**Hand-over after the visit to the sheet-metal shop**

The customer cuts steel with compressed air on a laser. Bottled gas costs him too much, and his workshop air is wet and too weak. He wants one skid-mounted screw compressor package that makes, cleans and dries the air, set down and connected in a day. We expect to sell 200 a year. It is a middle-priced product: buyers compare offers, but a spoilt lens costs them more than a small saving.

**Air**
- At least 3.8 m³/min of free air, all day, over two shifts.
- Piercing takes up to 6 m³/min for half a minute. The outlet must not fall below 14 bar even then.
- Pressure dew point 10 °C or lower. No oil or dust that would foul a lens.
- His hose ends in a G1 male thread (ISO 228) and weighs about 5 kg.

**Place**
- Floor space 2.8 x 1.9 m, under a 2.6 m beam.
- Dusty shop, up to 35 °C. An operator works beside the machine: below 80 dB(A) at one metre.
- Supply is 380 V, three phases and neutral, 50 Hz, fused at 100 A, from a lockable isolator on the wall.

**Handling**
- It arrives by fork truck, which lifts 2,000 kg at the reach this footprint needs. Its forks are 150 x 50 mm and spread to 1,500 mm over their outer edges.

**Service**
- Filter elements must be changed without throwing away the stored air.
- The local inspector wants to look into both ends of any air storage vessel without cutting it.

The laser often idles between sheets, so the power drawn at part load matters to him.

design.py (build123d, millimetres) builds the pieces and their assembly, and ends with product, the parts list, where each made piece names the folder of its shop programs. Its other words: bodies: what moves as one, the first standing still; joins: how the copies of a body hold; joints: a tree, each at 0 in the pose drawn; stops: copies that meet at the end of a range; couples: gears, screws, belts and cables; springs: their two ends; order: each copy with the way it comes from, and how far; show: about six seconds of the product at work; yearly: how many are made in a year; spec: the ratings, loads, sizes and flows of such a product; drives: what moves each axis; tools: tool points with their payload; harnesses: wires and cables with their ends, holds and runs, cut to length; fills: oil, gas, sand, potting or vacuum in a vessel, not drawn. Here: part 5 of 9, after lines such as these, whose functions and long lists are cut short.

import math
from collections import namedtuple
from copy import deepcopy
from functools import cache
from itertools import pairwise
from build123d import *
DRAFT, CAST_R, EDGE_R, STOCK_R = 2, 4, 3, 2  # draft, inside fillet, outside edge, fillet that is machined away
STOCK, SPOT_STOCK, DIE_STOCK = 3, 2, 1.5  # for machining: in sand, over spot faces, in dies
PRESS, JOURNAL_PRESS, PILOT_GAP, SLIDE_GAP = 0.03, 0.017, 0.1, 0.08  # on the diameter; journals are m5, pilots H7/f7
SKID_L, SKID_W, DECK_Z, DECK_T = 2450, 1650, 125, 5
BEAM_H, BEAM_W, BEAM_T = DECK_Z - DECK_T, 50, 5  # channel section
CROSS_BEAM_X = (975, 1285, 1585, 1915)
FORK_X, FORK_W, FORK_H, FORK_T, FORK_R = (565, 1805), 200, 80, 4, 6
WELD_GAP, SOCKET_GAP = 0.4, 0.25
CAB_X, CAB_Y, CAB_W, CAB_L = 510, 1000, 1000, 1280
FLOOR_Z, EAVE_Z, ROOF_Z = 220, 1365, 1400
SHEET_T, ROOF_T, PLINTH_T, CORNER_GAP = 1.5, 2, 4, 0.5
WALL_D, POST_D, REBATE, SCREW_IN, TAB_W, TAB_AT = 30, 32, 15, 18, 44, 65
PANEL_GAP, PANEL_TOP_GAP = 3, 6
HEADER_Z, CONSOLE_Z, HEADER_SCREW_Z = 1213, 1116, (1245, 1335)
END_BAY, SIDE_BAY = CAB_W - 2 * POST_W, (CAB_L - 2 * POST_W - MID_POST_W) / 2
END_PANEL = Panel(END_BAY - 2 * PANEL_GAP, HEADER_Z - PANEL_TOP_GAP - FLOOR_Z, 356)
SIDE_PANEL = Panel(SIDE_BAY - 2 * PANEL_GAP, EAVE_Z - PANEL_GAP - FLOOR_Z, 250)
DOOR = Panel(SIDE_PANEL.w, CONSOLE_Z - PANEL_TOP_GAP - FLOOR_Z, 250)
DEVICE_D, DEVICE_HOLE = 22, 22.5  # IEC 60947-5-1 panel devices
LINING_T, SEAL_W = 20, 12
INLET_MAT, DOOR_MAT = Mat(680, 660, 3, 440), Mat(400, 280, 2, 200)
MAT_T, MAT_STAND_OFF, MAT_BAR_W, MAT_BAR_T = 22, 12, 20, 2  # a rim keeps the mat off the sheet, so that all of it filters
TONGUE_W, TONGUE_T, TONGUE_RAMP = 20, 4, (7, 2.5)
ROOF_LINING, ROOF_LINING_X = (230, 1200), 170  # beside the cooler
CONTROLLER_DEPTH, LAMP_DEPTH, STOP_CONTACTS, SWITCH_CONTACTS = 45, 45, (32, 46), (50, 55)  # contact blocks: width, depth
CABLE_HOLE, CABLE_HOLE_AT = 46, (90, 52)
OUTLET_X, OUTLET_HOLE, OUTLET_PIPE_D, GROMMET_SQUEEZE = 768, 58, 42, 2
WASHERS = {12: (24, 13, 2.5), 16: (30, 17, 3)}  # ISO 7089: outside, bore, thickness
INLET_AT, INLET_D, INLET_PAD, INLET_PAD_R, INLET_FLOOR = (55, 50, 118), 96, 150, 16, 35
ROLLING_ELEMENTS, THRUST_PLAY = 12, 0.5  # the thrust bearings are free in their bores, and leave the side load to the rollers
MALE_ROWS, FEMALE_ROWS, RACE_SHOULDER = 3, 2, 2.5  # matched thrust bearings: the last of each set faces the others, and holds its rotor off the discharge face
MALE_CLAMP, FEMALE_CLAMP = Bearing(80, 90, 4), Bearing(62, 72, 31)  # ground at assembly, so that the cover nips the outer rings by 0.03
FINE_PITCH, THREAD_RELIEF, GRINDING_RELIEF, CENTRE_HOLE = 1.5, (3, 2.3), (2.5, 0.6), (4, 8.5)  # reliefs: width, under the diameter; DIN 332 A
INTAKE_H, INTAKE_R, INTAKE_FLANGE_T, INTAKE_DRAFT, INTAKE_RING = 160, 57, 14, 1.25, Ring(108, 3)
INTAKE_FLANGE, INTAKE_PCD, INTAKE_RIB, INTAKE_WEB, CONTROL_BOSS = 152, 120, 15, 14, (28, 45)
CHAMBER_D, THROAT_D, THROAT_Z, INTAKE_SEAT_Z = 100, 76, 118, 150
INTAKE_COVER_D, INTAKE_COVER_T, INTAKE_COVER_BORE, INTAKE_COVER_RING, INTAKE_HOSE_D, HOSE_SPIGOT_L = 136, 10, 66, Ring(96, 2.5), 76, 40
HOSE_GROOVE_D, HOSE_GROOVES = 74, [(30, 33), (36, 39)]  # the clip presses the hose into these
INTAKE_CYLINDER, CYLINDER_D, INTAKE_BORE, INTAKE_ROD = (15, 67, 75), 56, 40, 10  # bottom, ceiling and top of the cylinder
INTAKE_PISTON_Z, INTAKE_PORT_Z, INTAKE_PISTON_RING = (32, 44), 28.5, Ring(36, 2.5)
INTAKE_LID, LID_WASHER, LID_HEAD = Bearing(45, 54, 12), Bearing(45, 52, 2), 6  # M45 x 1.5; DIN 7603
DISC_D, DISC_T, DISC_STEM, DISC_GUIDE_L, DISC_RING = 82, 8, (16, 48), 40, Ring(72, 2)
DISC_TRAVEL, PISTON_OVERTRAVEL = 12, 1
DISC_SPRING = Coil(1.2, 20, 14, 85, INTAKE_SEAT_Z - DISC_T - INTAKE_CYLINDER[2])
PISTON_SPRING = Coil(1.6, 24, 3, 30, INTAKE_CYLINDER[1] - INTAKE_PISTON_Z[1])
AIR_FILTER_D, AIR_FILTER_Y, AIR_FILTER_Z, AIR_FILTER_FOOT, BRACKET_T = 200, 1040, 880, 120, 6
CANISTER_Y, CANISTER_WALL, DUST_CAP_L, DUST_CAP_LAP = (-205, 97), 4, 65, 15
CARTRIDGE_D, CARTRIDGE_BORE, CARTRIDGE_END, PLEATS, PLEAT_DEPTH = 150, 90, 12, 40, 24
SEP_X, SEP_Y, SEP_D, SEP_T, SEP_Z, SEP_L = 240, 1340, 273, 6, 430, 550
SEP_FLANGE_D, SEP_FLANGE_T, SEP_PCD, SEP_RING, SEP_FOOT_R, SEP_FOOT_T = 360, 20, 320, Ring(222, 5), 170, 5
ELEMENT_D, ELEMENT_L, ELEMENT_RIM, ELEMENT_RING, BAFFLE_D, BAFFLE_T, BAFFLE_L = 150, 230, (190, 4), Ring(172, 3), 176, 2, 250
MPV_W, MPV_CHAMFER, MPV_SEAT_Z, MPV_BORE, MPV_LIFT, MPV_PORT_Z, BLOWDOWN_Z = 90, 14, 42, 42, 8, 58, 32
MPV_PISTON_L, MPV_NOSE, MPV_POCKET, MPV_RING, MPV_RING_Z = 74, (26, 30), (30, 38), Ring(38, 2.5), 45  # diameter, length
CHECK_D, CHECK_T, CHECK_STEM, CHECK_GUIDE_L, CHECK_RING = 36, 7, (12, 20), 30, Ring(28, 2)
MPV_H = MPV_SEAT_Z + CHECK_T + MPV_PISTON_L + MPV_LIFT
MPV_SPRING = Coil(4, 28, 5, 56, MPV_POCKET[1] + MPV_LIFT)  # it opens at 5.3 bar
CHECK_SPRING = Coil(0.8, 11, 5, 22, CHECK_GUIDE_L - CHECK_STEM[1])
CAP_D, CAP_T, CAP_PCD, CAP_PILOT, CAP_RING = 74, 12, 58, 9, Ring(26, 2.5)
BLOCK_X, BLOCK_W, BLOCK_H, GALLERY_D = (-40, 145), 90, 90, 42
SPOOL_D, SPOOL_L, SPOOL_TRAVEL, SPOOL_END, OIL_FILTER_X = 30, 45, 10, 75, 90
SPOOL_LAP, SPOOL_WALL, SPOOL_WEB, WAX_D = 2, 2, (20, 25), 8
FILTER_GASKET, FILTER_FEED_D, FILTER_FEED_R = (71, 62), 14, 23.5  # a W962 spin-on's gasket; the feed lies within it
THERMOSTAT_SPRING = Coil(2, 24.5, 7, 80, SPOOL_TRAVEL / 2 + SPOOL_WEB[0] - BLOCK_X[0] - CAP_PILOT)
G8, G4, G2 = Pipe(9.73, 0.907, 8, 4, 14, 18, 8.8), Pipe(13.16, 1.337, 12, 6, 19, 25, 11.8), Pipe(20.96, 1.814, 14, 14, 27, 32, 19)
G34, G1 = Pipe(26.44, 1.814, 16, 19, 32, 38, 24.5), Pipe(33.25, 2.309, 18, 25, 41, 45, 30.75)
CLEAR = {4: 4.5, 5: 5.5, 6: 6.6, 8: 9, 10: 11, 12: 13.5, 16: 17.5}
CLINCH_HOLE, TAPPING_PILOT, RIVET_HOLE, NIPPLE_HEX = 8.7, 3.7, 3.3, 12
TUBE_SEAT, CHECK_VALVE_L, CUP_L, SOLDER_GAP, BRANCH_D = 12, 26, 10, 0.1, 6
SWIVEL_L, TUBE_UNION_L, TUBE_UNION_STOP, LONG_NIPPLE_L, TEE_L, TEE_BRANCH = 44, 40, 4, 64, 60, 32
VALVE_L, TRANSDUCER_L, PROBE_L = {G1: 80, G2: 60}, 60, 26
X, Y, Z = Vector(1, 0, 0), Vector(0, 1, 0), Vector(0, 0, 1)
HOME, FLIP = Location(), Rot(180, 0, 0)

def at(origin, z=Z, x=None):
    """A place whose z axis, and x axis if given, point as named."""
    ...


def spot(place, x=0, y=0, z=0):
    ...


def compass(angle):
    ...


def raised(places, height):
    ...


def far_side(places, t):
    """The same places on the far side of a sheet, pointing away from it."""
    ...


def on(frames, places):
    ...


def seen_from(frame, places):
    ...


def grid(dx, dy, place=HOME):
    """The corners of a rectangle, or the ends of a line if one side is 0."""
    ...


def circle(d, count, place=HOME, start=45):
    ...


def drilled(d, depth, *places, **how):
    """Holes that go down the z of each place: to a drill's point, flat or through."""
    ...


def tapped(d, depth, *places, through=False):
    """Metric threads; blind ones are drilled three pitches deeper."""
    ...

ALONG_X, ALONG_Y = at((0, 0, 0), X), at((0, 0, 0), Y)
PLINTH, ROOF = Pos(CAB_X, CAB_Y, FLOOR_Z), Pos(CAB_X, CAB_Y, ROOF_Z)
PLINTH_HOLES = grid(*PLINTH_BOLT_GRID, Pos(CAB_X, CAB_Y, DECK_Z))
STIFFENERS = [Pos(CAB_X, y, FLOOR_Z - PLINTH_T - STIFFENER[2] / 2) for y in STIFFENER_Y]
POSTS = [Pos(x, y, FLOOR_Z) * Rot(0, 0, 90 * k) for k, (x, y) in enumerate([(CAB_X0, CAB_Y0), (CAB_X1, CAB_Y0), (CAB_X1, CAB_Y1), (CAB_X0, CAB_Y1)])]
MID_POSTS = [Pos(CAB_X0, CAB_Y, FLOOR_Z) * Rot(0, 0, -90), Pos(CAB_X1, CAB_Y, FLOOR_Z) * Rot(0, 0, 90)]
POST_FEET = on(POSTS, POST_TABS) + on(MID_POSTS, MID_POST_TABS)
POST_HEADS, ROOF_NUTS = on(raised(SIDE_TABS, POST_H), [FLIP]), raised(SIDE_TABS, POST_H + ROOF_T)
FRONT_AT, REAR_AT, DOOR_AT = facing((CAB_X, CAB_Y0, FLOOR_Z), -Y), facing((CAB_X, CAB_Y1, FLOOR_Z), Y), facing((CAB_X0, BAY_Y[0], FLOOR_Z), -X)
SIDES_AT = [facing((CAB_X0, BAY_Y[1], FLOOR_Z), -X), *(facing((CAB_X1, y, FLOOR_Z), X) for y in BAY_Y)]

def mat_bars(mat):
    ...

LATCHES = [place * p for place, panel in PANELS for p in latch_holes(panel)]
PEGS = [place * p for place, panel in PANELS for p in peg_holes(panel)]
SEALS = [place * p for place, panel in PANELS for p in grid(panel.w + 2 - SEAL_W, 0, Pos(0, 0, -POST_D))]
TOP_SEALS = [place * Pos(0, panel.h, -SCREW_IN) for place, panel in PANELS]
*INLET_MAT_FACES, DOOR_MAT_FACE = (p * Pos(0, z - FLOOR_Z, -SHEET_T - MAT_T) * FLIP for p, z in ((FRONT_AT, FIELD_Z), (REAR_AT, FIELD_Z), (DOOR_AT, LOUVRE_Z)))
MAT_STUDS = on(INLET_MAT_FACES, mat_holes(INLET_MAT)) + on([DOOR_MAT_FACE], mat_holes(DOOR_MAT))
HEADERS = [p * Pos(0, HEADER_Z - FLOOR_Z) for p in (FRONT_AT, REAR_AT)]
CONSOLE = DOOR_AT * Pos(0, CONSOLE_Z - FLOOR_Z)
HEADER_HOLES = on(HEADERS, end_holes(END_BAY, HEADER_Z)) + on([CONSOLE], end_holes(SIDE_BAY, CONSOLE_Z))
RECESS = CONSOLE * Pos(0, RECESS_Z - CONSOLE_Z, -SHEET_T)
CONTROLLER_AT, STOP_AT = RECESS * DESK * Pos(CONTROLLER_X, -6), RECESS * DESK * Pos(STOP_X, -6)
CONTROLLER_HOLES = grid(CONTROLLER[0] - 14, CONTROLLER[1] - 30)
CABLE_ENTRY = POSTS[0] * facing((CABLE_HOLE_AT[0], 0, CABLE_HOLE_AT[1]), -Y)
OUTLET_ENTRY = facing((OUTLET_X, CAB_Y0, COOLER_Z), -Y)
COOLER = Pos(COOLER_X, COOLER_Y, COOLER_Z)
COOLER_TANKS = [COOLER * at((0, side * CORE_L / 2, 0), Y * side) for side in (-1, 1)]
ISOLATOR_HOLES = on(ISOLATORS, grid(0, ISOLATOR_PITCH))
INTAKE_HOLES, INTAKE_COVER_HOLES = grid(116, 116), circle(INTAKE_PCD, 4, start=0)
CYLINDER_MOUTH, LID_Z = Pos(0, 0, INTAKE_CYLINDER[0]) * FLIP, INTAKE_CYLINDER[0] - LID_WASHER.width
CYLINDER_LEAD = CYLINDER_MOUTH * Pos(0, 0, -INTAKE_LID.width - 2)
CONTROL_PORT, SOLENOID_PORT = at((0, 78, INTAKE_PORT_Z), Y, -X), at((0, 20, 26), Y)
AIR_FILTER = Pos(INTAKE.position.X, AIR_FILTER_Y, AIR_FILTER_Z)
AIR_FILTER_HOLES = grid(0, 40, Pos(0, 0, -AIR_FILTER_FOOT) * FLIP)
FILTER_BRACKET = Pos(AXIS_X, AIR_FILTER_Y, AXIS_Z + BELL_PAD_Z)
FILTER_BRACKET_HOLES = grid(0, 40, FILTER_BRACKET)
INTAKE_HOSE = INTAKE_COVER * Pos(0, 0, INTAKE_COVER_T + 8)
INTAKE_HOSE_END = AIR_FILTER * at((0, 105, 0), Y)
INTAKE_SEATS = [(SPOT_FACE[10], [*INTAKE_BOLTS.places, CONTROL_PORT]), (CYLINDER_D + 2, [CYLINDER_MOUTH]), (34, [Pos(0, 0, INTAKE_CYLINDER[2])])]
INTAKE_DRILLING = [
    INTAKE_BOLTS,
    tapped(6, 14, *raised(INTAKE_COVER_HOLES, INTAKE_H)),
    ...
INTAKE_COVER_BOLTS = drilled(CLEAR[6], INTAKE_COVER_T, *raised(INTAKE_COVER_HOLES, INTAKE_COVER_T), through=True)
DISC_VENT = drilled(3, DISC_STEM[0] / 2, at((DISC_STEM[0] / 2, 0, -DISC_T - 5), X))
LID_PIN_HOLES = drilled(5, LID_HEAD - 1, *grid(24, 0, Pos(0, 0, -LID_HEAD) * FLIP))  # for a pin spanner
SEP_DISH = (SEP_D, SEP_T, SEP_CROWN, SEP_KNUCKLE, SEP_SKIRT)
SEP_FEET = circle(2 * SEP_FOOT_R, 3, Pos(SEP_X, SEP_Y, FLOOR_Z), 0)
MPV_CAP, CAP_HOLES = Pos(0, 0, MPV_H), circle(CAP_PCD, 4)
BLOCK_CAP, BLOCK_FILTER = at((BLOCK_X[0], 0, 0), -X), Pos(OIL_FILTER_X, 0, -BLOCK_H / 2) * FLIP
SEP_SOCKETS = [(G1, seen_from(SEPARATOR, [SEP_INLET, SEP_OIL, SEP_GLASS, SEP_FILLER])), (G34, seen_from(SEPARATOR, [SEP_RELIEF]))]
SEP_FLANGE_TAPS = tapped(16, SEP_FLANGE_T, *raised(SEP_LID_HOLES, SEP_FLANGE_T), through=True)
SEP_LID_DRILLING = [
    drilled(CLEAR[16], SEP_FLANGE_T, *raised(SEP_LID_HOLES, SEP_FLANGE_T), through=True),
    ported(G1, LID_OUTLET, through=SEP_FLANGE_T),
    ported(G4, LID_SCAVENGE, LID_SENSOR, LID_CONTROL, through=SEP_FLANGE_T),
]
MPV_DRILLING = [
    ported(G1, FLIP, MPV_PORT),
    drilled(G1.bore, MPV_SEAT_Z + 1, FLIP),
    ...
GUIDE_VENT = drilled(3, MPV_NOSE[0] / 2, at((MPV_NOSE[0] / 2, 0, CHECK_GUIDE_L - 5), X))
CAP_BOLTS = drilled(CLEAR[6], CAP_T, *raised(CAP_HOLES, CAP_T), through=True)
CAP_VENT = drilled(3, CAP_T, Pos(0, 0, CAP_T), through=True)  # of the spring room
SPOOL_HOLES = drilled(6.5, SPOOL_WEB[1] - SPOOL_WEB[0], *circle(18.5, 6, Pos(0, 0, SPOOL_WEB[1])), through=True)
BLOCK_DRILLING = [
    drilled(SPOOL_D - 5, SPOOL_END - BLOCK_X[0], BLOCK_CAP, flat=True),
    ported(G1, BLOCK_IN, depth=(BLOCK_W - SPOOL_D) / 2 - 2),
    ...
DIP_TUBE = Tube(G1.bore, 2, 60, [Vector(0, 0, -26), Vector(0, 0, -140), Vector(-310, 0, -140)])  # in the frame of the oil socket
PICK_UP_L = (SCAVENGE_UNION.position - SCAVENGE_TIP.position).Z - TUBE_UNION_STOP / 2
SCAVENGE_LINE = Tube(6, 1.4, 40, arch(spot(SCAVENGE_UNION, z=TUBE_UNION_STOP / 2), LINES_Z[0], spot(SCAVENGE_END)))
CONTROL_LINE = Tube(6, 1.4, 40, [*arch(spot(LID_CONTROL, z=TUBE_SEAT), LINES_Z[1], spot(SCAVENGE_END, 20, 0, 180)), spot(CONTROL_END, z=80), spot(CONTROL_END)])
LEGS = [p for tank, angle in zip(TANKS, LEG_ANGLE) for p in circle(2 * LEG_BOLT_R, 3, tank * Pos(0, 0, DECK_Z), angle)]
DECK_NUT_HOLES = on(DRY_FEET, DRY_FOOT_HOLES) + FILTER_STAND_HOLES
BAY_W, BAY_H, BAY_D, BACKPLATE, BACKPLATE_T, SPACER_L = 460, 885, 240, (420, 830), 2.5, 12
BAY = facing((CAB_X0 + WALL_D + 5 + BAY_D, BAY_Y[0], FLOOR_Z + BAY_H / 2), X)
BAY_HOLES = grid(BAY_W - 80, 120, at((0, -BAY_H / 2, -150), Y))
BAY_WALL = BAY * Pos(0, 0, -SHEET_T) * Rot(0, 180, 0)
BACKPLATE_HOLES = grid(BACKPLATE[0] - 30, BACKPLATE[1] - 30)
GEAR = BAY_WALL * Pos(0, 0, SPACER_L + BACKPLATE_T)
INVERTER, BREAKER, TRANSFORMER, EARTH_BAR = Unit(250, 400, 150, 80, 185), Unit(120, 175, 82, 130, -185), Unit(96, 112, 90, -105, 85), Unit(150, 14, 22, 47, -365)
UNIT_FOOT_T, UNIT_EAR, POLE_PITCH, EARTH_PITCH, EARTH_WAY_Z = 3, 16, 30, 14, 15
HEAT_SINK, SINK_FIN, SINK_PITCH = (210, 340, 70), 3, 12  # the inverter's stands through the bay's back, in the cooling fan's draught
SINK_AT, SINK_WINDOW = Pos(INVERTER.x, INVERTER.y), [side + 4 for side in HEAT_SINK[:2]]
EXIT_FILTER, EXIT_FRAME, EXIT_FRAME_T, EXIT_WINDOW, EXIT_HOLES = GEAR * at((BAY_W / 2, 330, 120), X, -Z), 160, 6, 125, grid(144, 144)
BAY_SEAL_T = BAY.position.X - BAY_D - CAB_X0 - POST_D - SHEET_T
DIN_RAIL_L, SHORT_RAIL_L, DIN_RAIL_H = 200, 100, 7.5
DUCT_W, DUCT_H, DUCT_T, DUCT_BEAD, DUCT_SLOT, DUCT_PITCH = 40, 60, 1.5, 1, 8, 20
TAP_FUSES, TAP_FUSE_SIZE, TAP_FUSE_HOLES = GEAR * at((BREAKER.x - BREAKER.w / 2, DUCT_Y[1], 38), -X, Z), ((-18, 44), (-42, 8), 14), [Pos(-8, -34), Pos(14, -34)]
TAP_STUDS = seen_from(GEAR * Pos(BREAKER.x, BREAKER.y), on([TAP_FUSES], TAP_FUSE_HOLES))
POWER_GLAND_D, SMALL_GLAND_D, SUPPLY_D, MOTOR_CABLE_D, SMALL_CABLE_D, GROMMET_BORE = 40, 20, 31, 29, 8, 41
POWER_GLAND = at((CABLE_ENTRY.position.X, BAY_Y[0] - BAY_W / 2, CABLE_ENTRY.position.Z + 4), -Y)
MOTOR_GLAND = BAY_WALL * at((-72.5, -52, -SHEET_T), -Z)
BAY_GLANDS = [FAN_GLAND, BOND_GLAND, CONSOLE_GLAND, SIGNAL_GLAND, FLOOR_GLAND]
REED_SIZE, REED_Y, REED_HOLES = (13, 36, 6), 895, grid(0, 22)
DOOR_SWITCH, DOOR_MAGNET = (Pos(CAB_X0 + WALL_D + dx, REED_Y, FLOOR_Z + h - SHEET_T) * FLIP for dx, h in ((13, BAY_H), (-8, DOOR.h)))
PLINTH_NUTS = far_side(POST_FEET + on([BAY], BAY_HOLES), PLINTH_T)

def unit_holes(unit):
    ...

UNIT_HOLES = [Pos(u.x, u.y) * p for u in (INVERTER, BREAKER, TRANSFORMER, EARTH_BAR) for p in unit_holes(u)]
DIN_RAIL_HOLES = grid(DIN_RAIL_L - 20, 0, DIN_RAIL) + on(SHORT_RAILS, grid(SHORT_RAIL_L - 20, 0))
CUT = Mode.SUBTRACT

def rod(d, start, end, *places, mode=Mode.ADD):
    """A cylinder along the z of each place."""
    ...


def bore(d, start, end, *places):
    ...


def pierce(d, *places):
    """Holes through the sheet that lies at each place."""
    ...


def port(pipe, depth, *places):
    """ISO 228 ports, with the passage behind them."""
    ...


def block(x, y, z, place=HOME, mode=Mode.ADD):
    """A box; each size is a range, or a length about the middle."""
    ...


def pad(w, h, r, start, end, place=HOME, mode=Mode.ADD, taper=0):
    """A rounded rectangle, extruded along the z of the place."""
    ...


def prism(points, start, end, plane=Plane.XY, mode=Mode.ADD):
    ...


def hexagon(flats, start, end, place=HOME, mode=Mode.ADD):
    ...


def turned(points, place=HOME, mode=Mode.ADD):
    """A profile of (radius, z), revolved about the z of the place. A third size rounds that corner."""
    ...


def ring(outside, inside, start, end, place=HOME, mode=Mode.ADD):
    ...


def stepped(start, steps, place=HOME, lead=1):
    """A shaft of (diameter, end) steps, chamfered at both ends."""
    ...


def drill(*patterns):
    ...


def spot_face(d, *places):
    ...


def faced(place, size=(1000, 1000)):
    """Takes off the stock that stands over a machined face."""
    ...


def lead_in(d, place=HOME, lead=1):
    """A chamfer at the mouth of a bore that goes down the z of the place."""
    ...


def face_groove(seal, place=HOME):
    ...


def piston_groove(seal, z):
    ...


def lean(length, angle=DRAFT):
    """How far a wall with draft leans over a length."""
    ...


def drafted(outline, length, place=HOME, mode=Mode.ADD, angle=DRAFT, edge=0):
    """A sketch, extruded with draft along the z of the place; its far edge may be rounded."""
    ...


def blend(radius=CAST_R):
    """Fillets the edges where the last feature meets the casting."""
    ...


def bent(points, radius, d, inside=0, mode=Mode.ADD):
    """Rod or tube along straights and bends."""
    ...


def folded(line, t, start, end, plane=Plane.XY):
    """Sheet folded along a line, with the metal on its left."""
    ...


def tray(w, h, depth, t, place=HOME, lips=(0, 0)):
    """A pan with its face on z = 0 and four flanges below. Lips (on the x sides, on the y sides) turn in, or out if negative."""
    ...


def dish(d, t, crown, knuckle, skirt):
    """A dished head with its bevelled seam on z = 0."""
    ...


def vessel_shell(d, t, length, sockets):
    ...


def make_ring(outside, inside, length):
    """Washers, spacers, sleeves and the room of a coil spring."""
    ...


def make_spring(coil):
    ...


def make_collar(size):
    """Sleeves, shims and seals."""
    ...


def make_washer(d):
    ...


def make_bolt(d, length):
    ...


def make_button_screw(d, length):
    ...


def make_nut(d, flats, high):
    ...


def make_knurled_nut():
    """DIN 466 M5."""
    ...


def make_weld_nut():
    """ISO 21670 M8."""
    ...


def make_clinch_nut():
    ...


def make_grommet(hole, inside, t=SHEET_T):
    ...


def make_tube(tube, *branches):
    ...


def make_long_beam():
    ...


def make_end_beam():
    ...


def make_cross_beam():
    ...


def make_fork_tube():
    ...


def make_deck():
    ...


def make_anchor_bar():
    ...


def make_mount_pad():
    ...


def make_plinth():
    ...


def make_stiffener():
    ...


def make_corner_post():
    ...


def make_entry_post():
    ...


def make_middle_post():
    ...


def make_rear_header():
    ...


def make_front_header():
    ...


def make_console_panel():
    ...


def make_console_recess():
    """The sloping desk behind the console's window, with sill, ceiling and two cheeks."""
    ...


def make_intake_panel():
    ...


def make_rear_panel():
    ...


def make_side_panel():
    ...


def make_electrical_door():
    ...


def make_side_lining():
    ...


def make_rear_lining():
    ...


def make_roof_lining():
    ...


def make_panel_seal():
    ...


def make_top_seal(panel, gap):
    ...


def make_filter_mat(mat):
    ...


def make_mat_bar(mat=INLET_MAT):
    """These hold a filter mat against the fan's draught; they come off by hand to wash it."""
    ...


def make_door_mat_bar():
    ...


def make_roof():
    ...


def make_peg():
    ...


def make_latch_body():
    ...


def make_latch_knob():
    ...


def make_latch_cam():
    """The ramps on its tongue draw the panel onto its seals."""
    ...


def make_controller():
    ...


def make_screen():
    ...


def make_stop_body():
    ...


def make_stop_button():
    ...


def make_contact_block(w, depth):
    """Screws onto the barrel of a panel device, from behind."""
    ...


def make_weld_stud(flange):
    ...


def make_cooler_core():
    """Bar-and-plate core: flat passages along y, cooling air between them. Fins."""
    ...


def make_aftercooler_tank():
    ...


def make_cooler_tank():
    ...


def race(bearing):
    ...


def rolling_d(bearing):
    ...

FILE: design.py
@cache
def make_inner_ring(bearing, balls=False):
    """An angular-contact bearing has its shoulder at the top of the inner ring, and at the bottom of the outer."""
    r, foot = race(bearing) / 2, bearing.width / 2 + rolling_d(bearing) / 4
    with BuildPart() as part:
        ring(2 * r, bearing.bore, 0, bearing.width)
        if balls:
            turned([(r, foot), (r + RACE_SHOULDER, foot + RACE_SHOULDER), (r + RACE_SHOULDER, bearing.width), (r, bearing.width)])
    return part.part


@cache
def make_outer_ring(bearing, balls=False):
    """With its cage and its rollers or balls, which lie a millimetre deep in the raceway."""
    track, d, middle = race(bearing) + 0.1, rolling_d(bearing), bearing.width / 2
    with BuildPart() as part:
        ring(bearing.outside, track + 2 * d - 2, 0, bearing.width)
        ring(track + d + 2, track + d - 2, middle - d / 4, middle + d / 4)
        if balls:
            ring(bearing.outside, track + 2 * (d - RACE_SHOULDER), 0, middle - d / 3)
        with Locations(circle(track + d, ROLLING_ELEMENTS, Pos(0, 0, middle))):
            if balls:
                Sphere(d / 2)
            else:
                Cylinder(d / 2, 0.6 * bearing.width)
    return part.part


def make_male_clamp_ring():
    return make_collar(MALE_CLAMP)


def make_female_clamp_ring():
    return make_collar(FEMALE_CLAMP)


def make_lock_nut(nut):
    with BuildPart() as part:
        turned([(nut.bore / 2, 0), (nut.outside / 2 - 4, 0), (nut.outside / 2, 2), (nut.outside / 2, nut.width), (nut.bore / 2, nut.width)])
        with PolarLocations(nut.outside / 2, 4):
            Box(5, 6, 2 * nut.width, mode=CUT)
    return part.part


# ============================================================ intake valve and air filter


@cache
def intake_pattern():
    """Parted at the flange's face; four ribs carry the cover's screws."""
    parting, high = Pos(0, 0, -STOCK), INTAKE_H + 2 * STOCK
    grow = lean(high, INTAKE_DRAFT)
    with BuildSketch() as flange:
        RectangleRounded(INTAKE_FLANGE, INTAKE_FLANGE, INLET_PAD_R)
    with BuildSketch() as barrel:
        Circle(INTAKE_R + grow)
        with PolarLocations(INTAKE_PCD / 2, len(INTAKE_COVER_HOLES)):
            Circle(INTAKE_RIB / 2 + grow)
        fillet(barrel.vertices().filter_by(lambda v: Vector(v).length < INTAKE_R + grow + 1), 2 * CAST_R)
    with BuildSketch() as boss:
        with Locations((0, CONTROL_PORT.position.Y + 2 * STOCK)):
            RectangleRounded(CONTROL_BOSS[0], INTAKE_R, 6, align=(Align.CENTER, Align.MAX))
    with BuildPart() as part:
        drafted(flange.sketch, STOCK + INTAKE_FLANGE_T + SPOT_STOCK, parting, edge=1)
        drafted(barrel.sketch, high, parting, angle=INTAKE_DRAFT)
        blend(EDGE_R)
        drafted(boss.sketch, STOCK + CONTROL_BOSS[1], parting, edge=EDGE_R)
        blend(EDGE_R)
    return part.part


@cache
def intake_core(prints=2 * STOCK):
    """The way of the air, round a cylinder that stands on two webs."""
    low, _, top = INTAKE_CYLINDER
    throat, chamber, room = THROAT_D / 2 - STOCK, CHAMBER_D / 2 - STOCK, INTAKE_R - 6
    with BuildSketch() as bridge:
        Circle(CYLINDER_D / 2)
        Rectangle(INTAKE_WEB, 2 * INTAKE_R)
        fillet(bridge.vertices().filter_by(lambda v: 1 < abs(v.Y) < CYLINDER_D), CAST_R)
    with BuildPart() as part:
        turned(
            [(0, -prints), (INLET_D / 2, -prints), (INLET_D / 2, 4), (room, INTAKE_FLANGE_T), (room, THROAT_Z - 26, 10), (throat, THROAT_Z - 6)]
            + [(throat, THROAT_Z + STOCK), (chamber, THROAT_Z + STOCK, CAST_R), (chamber, INTAKE_H + prints), (0, INTAKE_H + prints)]
        )
        extrude(Plane.XY.offset(low - STOCK) * bridge.sketch, top - low + 2 * STOCK, mode=CUT)
        blend(2)
    return part.part


def make_intake_body():
    low, ceiling, top = INTAKE_CYLINDER
    pattern, core = intake_pattern(), intake_core()
    with BuildPart() as part:
        add(pattern)
        add(core, mode=CUT)
        faced(FLIP)
        faced(Pos(0, 0, INTAKE_H))
        face_groove(INTAKE_RING, FLIP)
        bore(CHAMBER_D, THROAT_Z, INTAKE_H)
        lead_in(CHAMBER_D, Pos(0, 0, INTAKE_H))
        bore(THROAT_D, THROAT_Z - 12, THROAT_Z)
        for d, places in INTAKE_SEATS:
            spot_face(d, *places)
        bore(INTAKE_BORE, low, ceiling)
        lead_in(INTAKE_BORE, CYLINDER_LEAD)
        bore(INTAKE_ROD, low, top)
        drill(*INTAKE_DRILLING)
    return part.part


def make_intake_cover():
    """Its pilot is the disc's seat."""
    seat, top = INTAKE_SEAT_Z - INTAKE_H, INTAKE_COVER_T + HOSE_SPIGOT_L
    with BuildPart() as part:
        stepped(seat, [(CHAMBER_D - SLIDE_GAP, 0), (INTAKE_COVER_D, INTAKE_COVER_T), (INTAKE_HOSE_D, top)])
        bore(INTAKE_COVER_BORE, seat, top)
        piston_groove(INTAKE_COVER_RING, seat / 2)
        for span in HOSE_GROOVES:
            ring(INTAKE_COVER_D, HOSE_GROOVE_D, *span, mode=CUT)
        drill(INTAKE_COVER_BOLTS)
    return part.part


def make_intake_disc():
    """Suction draws it down onto the piston's rod; its own spring shuts it against backflow."""
    stem, length = DISC_STEM
    with BuildPart() as part:
        stepped(-length, [(stem, -DISC_T), (DISC_D, 0)], lead=0.5)
        drill(drilled(INTAKE_ROD, DISC_GUIDE_L, Pos(0, 0, -length) * FLIP, flat=True), DISC_VENT)
        face_groove(DISC_RING)
    return part.part


def make_intake_piston():
    """To unload, air from the separator lifts it, and its rod shuts the disc. It outweighs full suction (390 N) from 2.4 bar on;
    under that the disc lets just enough air by to keep this pressure, which circulates the oil."""
    low, high = INTAKE_PISTON_Z
    collar, tip = INTAKE_CYLINDER[1] - DISC_TRAVEL - PISTON_OVERTRAVEL, INTAKE_SEAT_Z - DISC_STEM[1] + DISC_GUIDE_L - DISC_TRAVEL
    with BuildPart() as part:
        stepped(LID_Z + INTAKE_LID.width, [(14, low), (INTAKE_BORE - SLIDE_GAP, high), (16, collar), (INTAKE_ROD - SLIDE_GAP, tip)], lead=0.5)
        piston_groove(INTAKE_PISTON_RING, (low + high) / 2)
    return part.part


def make_intake_lid():
    with BuildPart() as part:
        stepped(-LID_HEAD, [(INTAKE_LID.outside, 0), (INTAKE_LID.bore - THREAD_RELIEF[1], THREAD_RELIEF[0]), (INTAKE_LID.bore, INTAKE_LID.width)])
        drill(LID_PIN_HOLES)
    return part.part


def make_silencer():
    with BuildPart() as part:
        stepped(-G4.length, [(G4.d, 0), (16, 34)])
        hexagon(G4.flats, 0, 6)
        bore(G4.bore, -G4.length, 30)
        bore(3, -8, 8, *(at((0, 0, z), X) for z in (12, 19, 26)))  # the pores of the sintered bronze
    return part.part


def make_solenoid_valve():
    with BuildPart() as part:
        rod(G8.d, -G8.length, 0)
        hexagon(G8.flats, 0, 8)
        block(26, (-13, 20), (8, 44))
        pad(30, 36, 5, 13, 58, at((0, 0, 26), X))
        bore(G8.bore, -G8.length, 28)
        port(G4, 22, SOLENOID_PORT)
    return part.part


def make_air_filter():
    """A canister along y with its band and foot; the outlet points to +y, and goes on inside as the cartridge's seat."""
    (mouth, end), r, spigot, wall = CANISTER_Y, AIR_FILTER_D / 2, INTAKE_HOSE_D / 2, CANISTER_WALL
    inlet = at((0, -120, 0), X)
    with BuildPart() as part:
        turned([(0, mouth), (r, mouth), (r, end, 12), (spigot, end), (spigot, end + HOSE_SPIGOT_L), (0, end + HOSE_SPIGOT_L)], ALONG_Y)
        rod(AIR_FILTER_D + 6, -32, 32, ALONG_Y)
        block(44, 64, (-AIR_FILTER_FOOT, wall - r))
        rod(INTAKE_HOSE_D, 0, r + HOSE_SPIGOT_L, inlet)
        bore(INTAKE_HOSE_D - 2 * wall, 0, r + HOSE_SPIGOT_L, inlet)
        turned([(0, mouth), (r - wall, mouth), (r - wall, end - wall, 12 - wall), (0, end - wall)], ALONG_Y, CUT)
        rod(INTAKE_HOSE_D, end - wall - 2 * CARTRIDGE_END, end, ALONG_Y)
        bore(INTAKE_HOSE_D - 2 * wall, 0, end + HOSE_SPIGOT_L, ALONG_Y)
        drill(tapped(8, 14, *AIR_FILTER_HOLES))
    return part.part


def make_dust_cap():
    """Three toggle clips hold it over the canister's mouth, which lies on z = 0."""
    r, wall = AIR_FILTER_D / 2, CANISTER_WALL
    with BuildPart() as part:
        turned([(r, -DUST_CAP_LAP), (r + wall, -DUST_CAP_LAP), (r + wall, DUST_CAP_L, 24), (0, DUST_CAP_L), (0, DUST_CAP_L - wall), (r - wall, DUST_CAP_L - wall, 16), (r - wall, 0), (r, 0)])
        for clip in circle(AIR_FILTER_D + 2 * wall, 3, start=30):
            block((-1, 6), 14, (-DUST_CAP_LAP, 2 * DUST_CAP_LAP), clip)
    return part.part

def make_air_cartridge():
    """Pleated paper between two moulded ends; the open one, on z = 0, seals round the outlet."""
    length = CANISTER_Y[1] - CANISTER_Y[0] + DUST_CAP_L - 2 * CANISTER_WALL
    with BuildPart() as part:
        prism([compass(180 * k / PLEATS) * (CARTRIDGE_D / 2 - 2 - PLEAT_DEPTH * (1 - k % 2)) for k in range(2 * PLEATS)], CARTRIDGE_END, length - CARTRIDGE_END)
        rod(CARTRIDGE_D, 0, CARTRIDGE_END, HOME, Pos(0, 0, length) * FLIP)
        bore(CARTRIDGE_BORE, CARTRIDGE_END, length - CARTRIDGE_END)
        bore(INTAKE_HOSE_D, 0, CARTRIDGE_END)
        for turn in (0, 90):  # the pores of the paper
            block(CARTRIDGE_D, 3, (3 * CARTRIDGE_END, length - 3 * CARTRIDGE_END), Rot(0, 0, turn), CUT)
    return part.part


def make_air_filter_bracket():
    top = AIR_FILTER_Z - AIR_FILTER_FOOT - FILTER_BRACKET.position.Z - BRACKET_T
    with BuildPart() as part:
        folded([(-22, 0), (28, 0), (28, top), (INLET_AT[0] + 24, top)], BRACKET_T, -36, 36, Plane.XZ)
        pierce(CLEAR[8], *seen_from(FILTER_BRACKET, FILTER_BRACKET_HOLES + on([AIR_FILTER], AIR_FILTER_HOLES)))
    return part.part


def make_intake_hose():
    end = seen_from(INTAKE_HOSE, [INTAKE_HOSE_END])[0].position
    with BuildPart() as part:
        bent([(0, 0, 0), (0, 0, end.Z), end], 90, INTAKE_HOSE_D + 10, INTAKE_HOSE_D)
    return part.part


@cache
def make_hose_clip():
    with BuildPart() as part:
        ring(INTAKE_HOSE_D + 11.6, INTAKE_HOSE_D + 10, 10, 22)
        block((INTAKE_HOSE_D / 2 + 5.2, INTAKE_HOSE_D / 2 + 15), 22, (10, 22))
    return part.part


# ============================================================ separator, its valves and the oil filter


def make_separator_shell():
    with BuildPart() as part:
        vessel_shell(SEP_D, SEP_T, SEP_L, SEP_SOCKETS)
    return part.part


def make_separator_head():
    with BuildPart() as part:
        dish(*SEP_DISH)
        bore(G2.boss + SOCKET_GAP, 0, SEP_D)
    return part.part


def make_separator_flange():
    ledge = SEP_FLANGE_T - ELEMENT_RIM[1]
    with BuildPart() as part:
        stepped(0, [(SEP_FLANGE_D, SEP_FLANGE_T)])
        bore(ELEMENT_D + 4, 0, SEP_FLANGE_T)
        bore(ELEMENT_RIM[0] + 1, ledge, SEP_FLANGE_T)
        face_groove(ELEMENT_RING, Pos(0, 0, ledge))
        drill(SEP_FLANGE_TAPS)
    return part.part


def make_separator_lid():
    with BuildPart() as part:
        stepped(0, [(SEP_FLANGE_D, SEP_FLANGE_T)])
        face_groove(SEP_RING, FLIP)
        drill(*SEP_LID_DRILLING)
    return part.part


def make_separator_baffle():
    return make_ring(BAFFLE_D, BAFFLE_D - 2 * BAFFLE_T, BAFFLE_L)


@cache
def make_separator_foot():
    x = SEP_D / 2 - SEP_FOOT_R
    with BuildPart() as part:
        folded([(x, SEP_Z - FLOOR_Z + 80), (x, 0), (20, 0)], SEP_FOOT_T, -25, 25, Plane.XZ)
        pierce(CLEAR[8], HOME)
    return part.part


def make_dip_tube():
    return make_tube(DIP_TUBE)


def make_separator_element():
    with BuildPart() as part:
        rod(ELEMENT_RIM[0], -ELEMENT_RIM[1], 0)
        rod(ELEMENT_D, -ELEMENT_L, 0)
        bore(ELEMENT_D - 28, 6 - ELEMENT_L, 0)
        for z in (-60, -115, -170):  # the pores of the glass fibre
            bore(14, -ELEMENT_D, ELEMENT_D, at((0, 0, z), X), at((0, 0, z + 20), Y))
    return part.part


def make_sight_glass():
    with BuildPart() as part:
        rod(G1.d, -G1.length, 0)
        hexagon(G1.flats, 0, 11)
        bore(26, 8, 11)
    return part.part


@cache
def make_sensor(probe=0):
    """A pressure transducer, or with a probe a temperature sensor."""
    with BuildPart() as part:
        stepped(-G4.length, [(G4.d, 0), (10, PROBE_L)] if probe else [(G4.d, 0), (20, TRANSDUCER_L - 12), (12, TRANSDUCER_L)], lead=0.5)
        hexagon(22, 0, 9)
        if probe:
            rod(5, -probe, 0)
    return part.part


@cache
def make_tube_fitting(body=0):
    """G1/4 to a tube of 6; a longer body holds a check valve."""
    seat = body + TUBE_SEAT
    with BuildPart() as part:
        rod(G4.d, -G4.length, seat)
        hexagon(G4.flats, 0, seat - 5)
        hexagon(14, seat, seat + 12)
        bore(6, -G4.length, seat + 12)
    return part.part


def make_tube_union():
    half = TUBE_UNION_L / 2
    with BuildPart() as part:
        rod(12, -half, half)
        hexagon(13, -3, 3)
        for side in (HOME, FLIP):
            hexagon(14, half - 12, half, side)
        bore(SCAVENGE_LINE.d, TUBE_UNION_STOP / 2, half, HOME, FLIP)
        bore(4, -half, half)
    return part.part


def make_scavenge_pick_up():
    return make_ring(SCAVENGE_LINE.d, 4, PICK_UP_L)


def make_thin_hose(tube):
    """It has a crimped sleeve and a steel stub at either end, for a compression fitting."""
    line = tube.points
    with BuildPart() as part:
        bent(line, tube.radius, tube.d, tube.d - 2 * tube.wall)
        for a, b in (line[:2], line[:-3:-1]):
            ring(tube.d + 4, tube.d - 1, 28, 44, at(a, (b - a).normalized()))
    return part.part


def make_scavenge_line():
    return make_thin_hose(SCAVENGE_LINE)


def make_control_line():
    return make_thin_hose(CONTROL_LINE)


def make_pressure_valve_body():
    with BuildPart() as part:
        block(MPV_W, MPV_W, (0, MPV_H))
        chamfer(part.edges().filter_by(Axis.Z), MPV_CHAMFER)
        bore(MPV_BORE, MPV_SEAT_Z, MPV_H)
        lead_in(MPV_BORE, MPV_CAP)
        drill(*MPV_DRILLING)
    return part.part


def make_pressure_valve_piston():
    with BuildPart() as part:
        stepped(0, [MPV_NOSE, (MPV_BORE - SLIDE_GAP, MPV_PISTON_L)], lead=0.5)
        piston_groove(MPV_RING, MPV_RING_Z)
        bore(MPV_POCKET[0], MPV_PISTON_L - MPV_POCKET[1], MPV_PISTON_L)
        bore(CHECK_STEM[0], 0, CHECK_GUIDE_L)
        drill(GUIDE_VENT)
    return part.part


def make_check_disc():
    """Guided in the piston, it falls back on the seat as soon as the flow stops."""
    with BuildPart() as part:
        stepped(0, [(CHECK_D, CHECK_T), (CHECK_STEM[0] - SLIDE_GAP, CHECK_T + CHECK_STEM[1])], lead=0.5)
        face_groove(CHECK_RING, FLIP)
    return part.part


def make_pressure_valve_cap():
    with BuildPart() as part:
        stepped(0, [(CAP_D, CAP_T)])
        drill(CAP_BOLTS, CAP_VENT)
    return part.part


def make_thermostat_cap():
    with BuildPart() as part:
        stepped(-CAP_PILOT, [(SPOOL_D - SLIDE_GAP, 0), (CAP_D, CAP_T)])
        piston_groove(CAP_RING, -CAP_PILOT / 2)
        drill(CAP_BOLTS)
    return part.part


def make_thermostat_block():
    """Cold oil passes from the first gallery through the sleeve to the filter; hot oil comes round by the cooler and the second."""
    with BuildPart() as part:
        block(BLOCK_X, BLOCK_W, BLOCK_H)
        bore(SPOOL_D, BLOCK_X[0], SPOOL_TRAVEL / 2 + SPOOL_L + SPOOL_LAP, ALONG_X)
        lead_in(SPOOL_D, BLOCK_CAP)
        for x in (0, SPOOL_L):
            bore(GALLERY_D, x - SPOOL_TRAVEL / 2, x + SPOOL_TRAVEL / 2, ALONG_X)
        drill(*BLOCK_DRILLING)
    return part.part


def make_thermostat_sleeve():
    with BuildPart() as part:
        stepped(0, [(SPOOL_D - SLIDE_GAP, SPOOL_L + SPOOL_LAP)], lead=0.3)
        bore(SPOOL_D - 2 * SPOOL_WALL, 0, SPOOL_WEB[0])
        bore(SPOOL_D - 2 * SPOOL_WALL, SPOOL_WEB[1], SPOOL_L + SPOOL_LAP)
        bore(WAX_D - PRESS, *SPOOL_WEB)
        drill(SPOOL_HOLES)
    return part.part


def make_wax_element():
    with BuildPart() as part:
        stepped(2, [(WAX_D, SPOOL_WEB[1]), (11, SPOOL_L)], lead=0.5)
        bore(4.1, SPOOL_WEB[1], SPOOL_L)
    return part.part


def make_wax_pin():
    with BuildPart() as part:
        rod(4, SPOOL_WEB[1], SPOOL_END - SPOOL_TRAVEL / 2)
    return part.part


def make_filter_spigot():
    with BuildPart() as part:
        stepped(-G34.length - 2, [(G34.d, 0), (25.4, 18)])  # 1-12 UNF, for the spin-on filter
        bore(18, -G34.length - 2, 18)
    return part.part


def make_oil_filter():
    with BuildPart() as part:
        turned([(0, 4), (43, 4), (48, 6), (48, 198), (38, 210), (0, 210)])
        bore(90, 20, 195)
        bore(25.4, 0, 20)
        ring(*FILTER_GASKET, 0, 4)
        bore(9, 0, 20, *circle(2 * FILTER_FEED_R, 6))
    return part.part


def make_disc_spring():
    return make_spring(DISC_SPRING)


def make_piston_spring():
    return make_spring(PISTON_SPRING)


def make_pressure_valve_spring():
    return make_spring(MPV_SPRING)


def make_check_spring():
    return make_spring(CHECK_SPRING)


def make_thermostat_spring():
    return make_spring(THERMOSTAT_SPRING)


# ============================================================ electrical bay


def make_electrical_bay():
    with BuildPart() as part:
        tray(BAY_W, BAY_H, BAY_D, SHEET_T)
        pierce(CLEAR[6], *BAY_HOLES)
        pierce(CLINCH_HOLE, *BACKPLATE_HOLES)
        for d, places in ((POWER_GLAND_D + 0.5, [POWER_GLAND, MOTOR_GLAND]), (SMALL_GLAND_D + 0.5, BAY_GLANDS), (RIVET_HOLE, on([DOOR_SWITCH], REED_HOLES))):
            pierce(d, *seen_from(BAY, places))
        sink, vent = seen_from(BAY, [BAY_WALL * SINK_AT, EXIT_FILTER])
        block(*SINK_WINDOW, 4 * SHEET_T, sink, CUT)
        block(EXIT_WINDOW, EXIT_WINDOW, 4 * SHEET_T, vent, CUT)
        pierce(TAPPING_PILOT, *on([vent], EXIT_HOLES))
    return part.part


def make_backplate():
    with BuildPart() as part:
        pad(*BACKPLATE, 5, -BACKPLATE_T, 0)
        pierce(CLEAR[6], *BACKPLATE_HOLES)
        pierce(5, *UNIT_HOLES, *DIN_RAIL_HOLES)
        block(*SINK_WINDOW, 4 * BACKPLATE_T, SINK_AT, CUT)
        bore(POWER_GLAND_D + 20, -30, 0, *seen_from(GEAR, [MOTOR_GLAND]))
    return part.part


def unit_foot(unit):
    block(unit.w, unit.h, (0, UNIT_FOOT_T))
    pierce(CLEAR[5], *unit_holes(unit))


def make_inverter():
    w, h, d = INVERTER[:3]
    with BuildPart() as part:
        unit_foot(INVERTER)
        pad(w, h - 2 * UNIT_EAR, 6, 0, d - 6)
        pad(76, 110, 5, 0, d, Pos(0, 85))  # keypad
        block(*HEAT_SINK[:2], (-HEAT_SINK[2], 0))
        with Locations((0, 0, -HEAT_SINK[2])), GridLocations(SINK_PITCH, 0, HEAT_SINK[0] // SINK_PITCH, 1):
            Box(SINK_PITCH - SINK_FIN, h, 2 * (HEAT_SINK[2] - 18), mode=CUT)
        with Locations((0, -110, d - 6)), GridLocations(0, 12, 1, 6):
            Box(w - 60, 5, 6, mode=CUT)
    return part.part


def make_main_breaker():
    w, h, d = BREAKER[:3]
    with BuildPart() as part:
        unit_foot(BREAKER)
        block(w, h - 2 * UNIT_EAR, (0, d - 22))
        block(w, 60, (0, d - 14))
        block(14, (0, 16), (0, d))
        bore(12, d - 34, d, *GridLocations(POLE_PITCH, 112, 4, 2))
        drill(tapped(4, 8, *TAP_STUDS))
    return part.part


def make_tap_fuses():
    """It is screwed onto the main breaker's taps; three carriers hold a cartridge for each phase."""
    (back, front), (low, high), deep = TAP_FUSE_SIZE
    with BuildPart() as part:
        block((back, front), (low, high), (0, deep))
        with Locations((front, (low + high) / 2, deep / 2)), GridLocations(0, 16, 1, 3):
            Box(12, 13, deep - 2)
        bore(CLEAR[4], 0, deep, *TAP_FUSE_HOLES)
    return part.part


def make_sink_gasket():
    with BuildPart() as part:
        block(*(side + 2 * SEAL_W for side in SINK_WINDOW), (0, SPACER_L))
        block(*SINK_WINDOW, (0, SPACER_L), mode=CUT)
    return part.part


def make_exit_filter():
    with BuildPart() as part:
        pad(EXIT_FRAME, EXIT_FRAME, 4, 0, EXIT_FRAME_T)
        block(EXIT_WINDOW - 1, EXIT_WINDOW - 1, (-12, 0))
        with GridLocations(0, 9, 1, 12):
            Box(EXIT_WINDOW - 12, 6, 30, mode=CUT)
        pierce(CLEAR[5], *EXIT_HOLES)
    return part.part


@cache
def make_bay_seal():
    with BuildPart() as part:
        block(SEAL_W, (0, BAY_H), (0, BAY_SEAL_T))
    return part.part


def make_bay_top_seal():
    """In the door's frame: a channel from the console's flange to the bay's top, over the tongues of the latches."""
    flange, length = CONSOLE_Z + SHEET_T - FLOOR_Z, SIDE_BAY - 2 * REBATE
    front, back = 2 - WALL_D, -WALL_D - TONGUE_T - 2
    with BuildPart() as part:
        block(length, (flange, flange + 20), (back - SEAL_W, front + SEAL_W))
        block(length, (BAY_H, flange), (back - SEAL_W, back))
        block(length, (flange, flange + 11), (back, front), mode=CUT)
    return part.part


def make_transformer():
    w, h, d = TRANSFORMER[:3]
    with BuildPart() as part:
        unit_foot(TRANSFORMER)
        block(w, 44, (0, d))
        pad(64, h - 2 * UNIT_EAR - 4, 10, 18, d - 18)
        block(50, (0, h / 2 - UNIT_EAR), (22, 42))  # terminals and fuse
    return part.part


def make_earth_bar():
    with BuildPart() as part:
        unit_foot(EARTH_BAR)
        block(EARTH_BAR.w - 48, EARTH_BAR.h, (0, EARTH_BAR.d))
        rod(8, 0, EARTH_BAR.d + 4, *GridLocations(EARTH_PITCH, 0, 7, 1))
    return part.part


@cache
def make_din_rail(length):
    """EN 60715 top hat, 35 x 7.5."""
    with BuildPart() as part:
        block(length, 27, (0, DIN_RAIL_H))
        block(length, 35, (DIN_RAIL_H - 1, DIN_RAIL_H))
        block(length, 25, (1, DIN_RAIL_H), mode=CUT)
        pierce(CLEAR[5], *grid(length - 20, 0))
    return part.part


@cache
def make_rail_device(w, h, d):
    """A modular device, hooked over the rail's edges, which lie on z = 0."""
    with BuildPart() as part:
        block(w, h, (-4, 0.7 * d))
        block(w, h / 2, (0, d))
        block(w, 35, (-1, 0), mode=CUT)
        block(w, 33.6, (-4, 0), mode=CUT)
    return part.part


@cache
def make_duct(length, gaps, gap=DUCT_PITCH, across=DUCT_W):
    with BuildPart() as part:
        block((0, length), DUCT_W, (0, DUCT_H))
        block((0, length), DUCT_W - 2 * DUCT_T, (DUCT_T, DUCT_H - DUCT_T), mode=CUT)
        block((0, length), DUCT_W - 2 * (DUCT_T + DUCT_BEAD), (DUCT_T, DUCT_H), mode=CUT)
        with Locations((length / 2, 0, DUCT_H / 2 + 10)), GridLocations(DUCT_PITCH, 0, length // DUCT_PITCH, 1):
            Box(DUCT_SLOT, DUCT_W, DUCT_H, mode=CUT)
        for x in gaps:
            block(gap, across, (10, DUCT_H), Pos(x, 0), CUT)
    return part.part


@cache
def make_duct_lid(length):
    bead, under = DUCT_W / 2 - DUCT_T - DUCT_BEAD, DUCT_H - DUCT_T
    hook = [(bead - DUCT_T, DUCT_H), (bead - DUCT_T, under - 3), (bead, under - 3), (bead + DUCT_BEAD, under), (bead, under), (bead, DUCT_H)]
    half = [*hook, (DUCT_W / 2, DUCT_H), (DUCT_W / 2, DUCT_H + DUCT_T)]
    with BuildPart() as part:
        prism(half + [(-y, z) for y, z in half[::-1]], 0, length, Plane.YZ)
    return part.part


@cache
def make_reed_case():
    with BuildPart() as part:
        pad(*REED_SIZE[:2], 2, 0, REED_SIZE[2])
        pierce(RIVET_HOLE, *REED_HOLES)
    return part.part


# ============================================================ assembly

if __name__ == "__main__":
    assembly = Compound(
        children=[
            # Skid
            *[p * make_long_beam() for p in [at((SKID_L / 2, y, BEAM_H / 2), Z * side, Y * side) for y, side in ((0, 1), (SKID_W, -1))]],  # Long beam
            *[p * make_end_beam() for p in [Pos(x, SKID_W / 2, BEAM_H / 2) * Rot(0, 0, a) for x, a in ((0, 0), (SKID_L, 180))]],  # End beam
            *[p * make_cross_beam() for p in [Pos(x, SKID_W / 2, BEAM_H / 2) for x in CROSS_BEAM_X]],  # Cross beam
            *[p * make_fork_tube() for p in [Pos(x, 0, BEAM_H / 2) for x in FORK_X]],  # Fork tube
            Pos(0, 0, DECK_Z) * make_deck(),  # Deck-1
            *[p * make_anchor_bar() for p in [Pos(spot(hole, z=-DECK_T)) for hole in PLINTH_HOLES + LEGS]],  # Anchor bar
            *[p * make_weld_nut() for p in far_side(DECK_NUT_HOLES, DECK_T)],  # Deck nut
            # Cabinet
            PLINTH * make_plinth(),  # Plinth-1
            *[p * make_stiffener() for p in STIFFENERS],  # Stiffener
            *[p * make_mount_pad() for p in [Pos(spot(hole, z=-PLINTH_T)) for hole in ISOLATOR_HOLES + SEP_FEET]],  # Mount pad
            *[p * make_clinch_nut() for p in PLINTH_NUTS],  # Plinth nut
            *[p * make_washer(16) for p in raised(PLINTH_HOLES, PLINTH_T)],  # Plinth washer
            *[p * make_bolt(16, 30) for p in raised(PLINTH_HOLES, PLINTH_T + WASHERS[16][2])],  # Plinth bolt
            POSTS[0] * make_entry_post(),  # Entry post-1
            *[p * make_corner_post() for p in POSTS[1:]],  # Corner post
            *[p * make_middle_post() for p in MID_POSTS],  # Middle post
            *[p * make_button_screw(6, 10) for p in raised(POST_FEET, SHEET_T)],  # Post screw
            *[p * make_clinch_nut() for p in on(raised(HEADER_HOLES, -SHEET_T), [FLIP])],  # Post nut
            HEADERS[0] * make_front_header(),  # Front header-1
            HEADERS[1] * make_rear_header(),  # Rear header-1
            CONSOLE * make_console_panel(),  # Console panel-1
            RECESS * make_console_recess(),  # Console recess-1
            *[p * make_button_screw(6, 10) for p in raised(HEADER_HOLES, SHEET_T)],  # Header screw
            ROOF * make_roof(),  # Roof-1
            Pos(ROOF_LINING_X, CAB_Y, ROOF_Z - ROOF_T) * make_roof_lining(),  # Roof lining-1
            *[p * make_clinch_nut() for p in ROOF_NUTS],  # Roof nut
            *[p * make_button_screw(6, 10) for p in raised(POST_HEADS, SHEET_T)],  # Roof screw
            FRONT_AT * make_intake_panel(),  # Intake panel-1
            REAR_AT * make_rear_panel(),  # Rear panel-1
            DOOR_AT * make_electrical_door(),  # Electrical door-1
            *[p * make_side_panel() for p in SIDES_AT],  # Side panel
            *[p * make_filter_mat(INLET_MAT) for p in INLET_MAT_FACES],  # Filter mat
            DOOR_MAT_FACE * make_filter_mat(DOOR_MAT),  # Door mat-1
            *[p * make_weld_stud(MAT_T) for p in MAT_STUDS],  # Mat stud
            *[p * make_mat_bar() for p in on(INLET_MAT_FACES, mat_bars(INLET_MAT))],  # Mat bar
            *[p * make_door_mat_bar() for p in on([DOOR_MAT_FACE], mat_bars(DOOR_MAT))],  # Door mat bar
            *[p * make_knurled_nut() for p in raised(MAT_STUDS, MAT_BAR_T)],  # Mat nut
            REAR_AT * Pos(0, 0, -SHEET_T) * make_rear_lining(),  # Rear lining-1
            *[p * make_side_lining() for p in raised(SIDES_AT, -SHEET_T)],  # Side lining
            *[p * make_peg() for p in PEGS],  # Panel peg
            *[p * make_panel_seal() for p in SEALS],  # Panel seal
            *[p * make_top_seal(END_PANEL, PANEL_TOP_GAP) for p in TOP_SEALS[:2]],  # Header seal
            TOP_SEALS[2] * make_top_seal(DOOR, PANEL_TOP_GAP),  # Console seal-1
            *[p * make_top_seal(SIDE_PANEL, PANEL_GAP) for p in TOP_SEALS[3:]],  # Roof seal
            *[p * make_latch_body() for p in LATCHES],  # Latch body
            *[p * make_latch_knob() for p in LATCHES],  # Latch knob
            *[p * make_nut(DEVICE_D, 27, 5) for p in raised(LATCHES, -SHEET_T - 5)],  # Latch nut
            *[p * make_latch_cam() for p in raised(LATCHES, -WALL_D)],  # Latch cam
            CABLE_ENTRY * make_grommet(CABLE_HOLE, GROMMET_BORE),  # Cable grommet-1
            OUTLET_ENTRY * make_grommet(OUTLET_HOLE, OUTLET_PIPE_D - GROMMET_SQUEEZE),  # Outlet grommet-1
            CONTROLLER_AT * make_controller(),  # Controller-1
            CONTROLLER_AT * make_screen(),  # Controller screen-1
            *[p * make_button_screw(4, 8) for p in on([CONTROLLER_AT * Pos(0, 0, -SHEET_T) * FLIP], CONTROLLER_HOLES)],  # Controller screw
            STOP_AT * make_stop_body(),  # Stop body-1
            STOP_AT * make_stop_button(),  # Stop button-1
            STOP_AT * Pos(0, 0, -SHEET_T) * make_contact_block(*STOP_CONTACTS),  # Stop contacts-1
            # Cooler and fan
            COOLER * make_cooler_core(),  # Cooler core-1
            *[p * make_cooler_tank() for p in COOLER_TANKS],  # Cooler tank
            *[p * make_aftercooler_tank() for p in COOLER_TANKS],  # Aftercooler tank
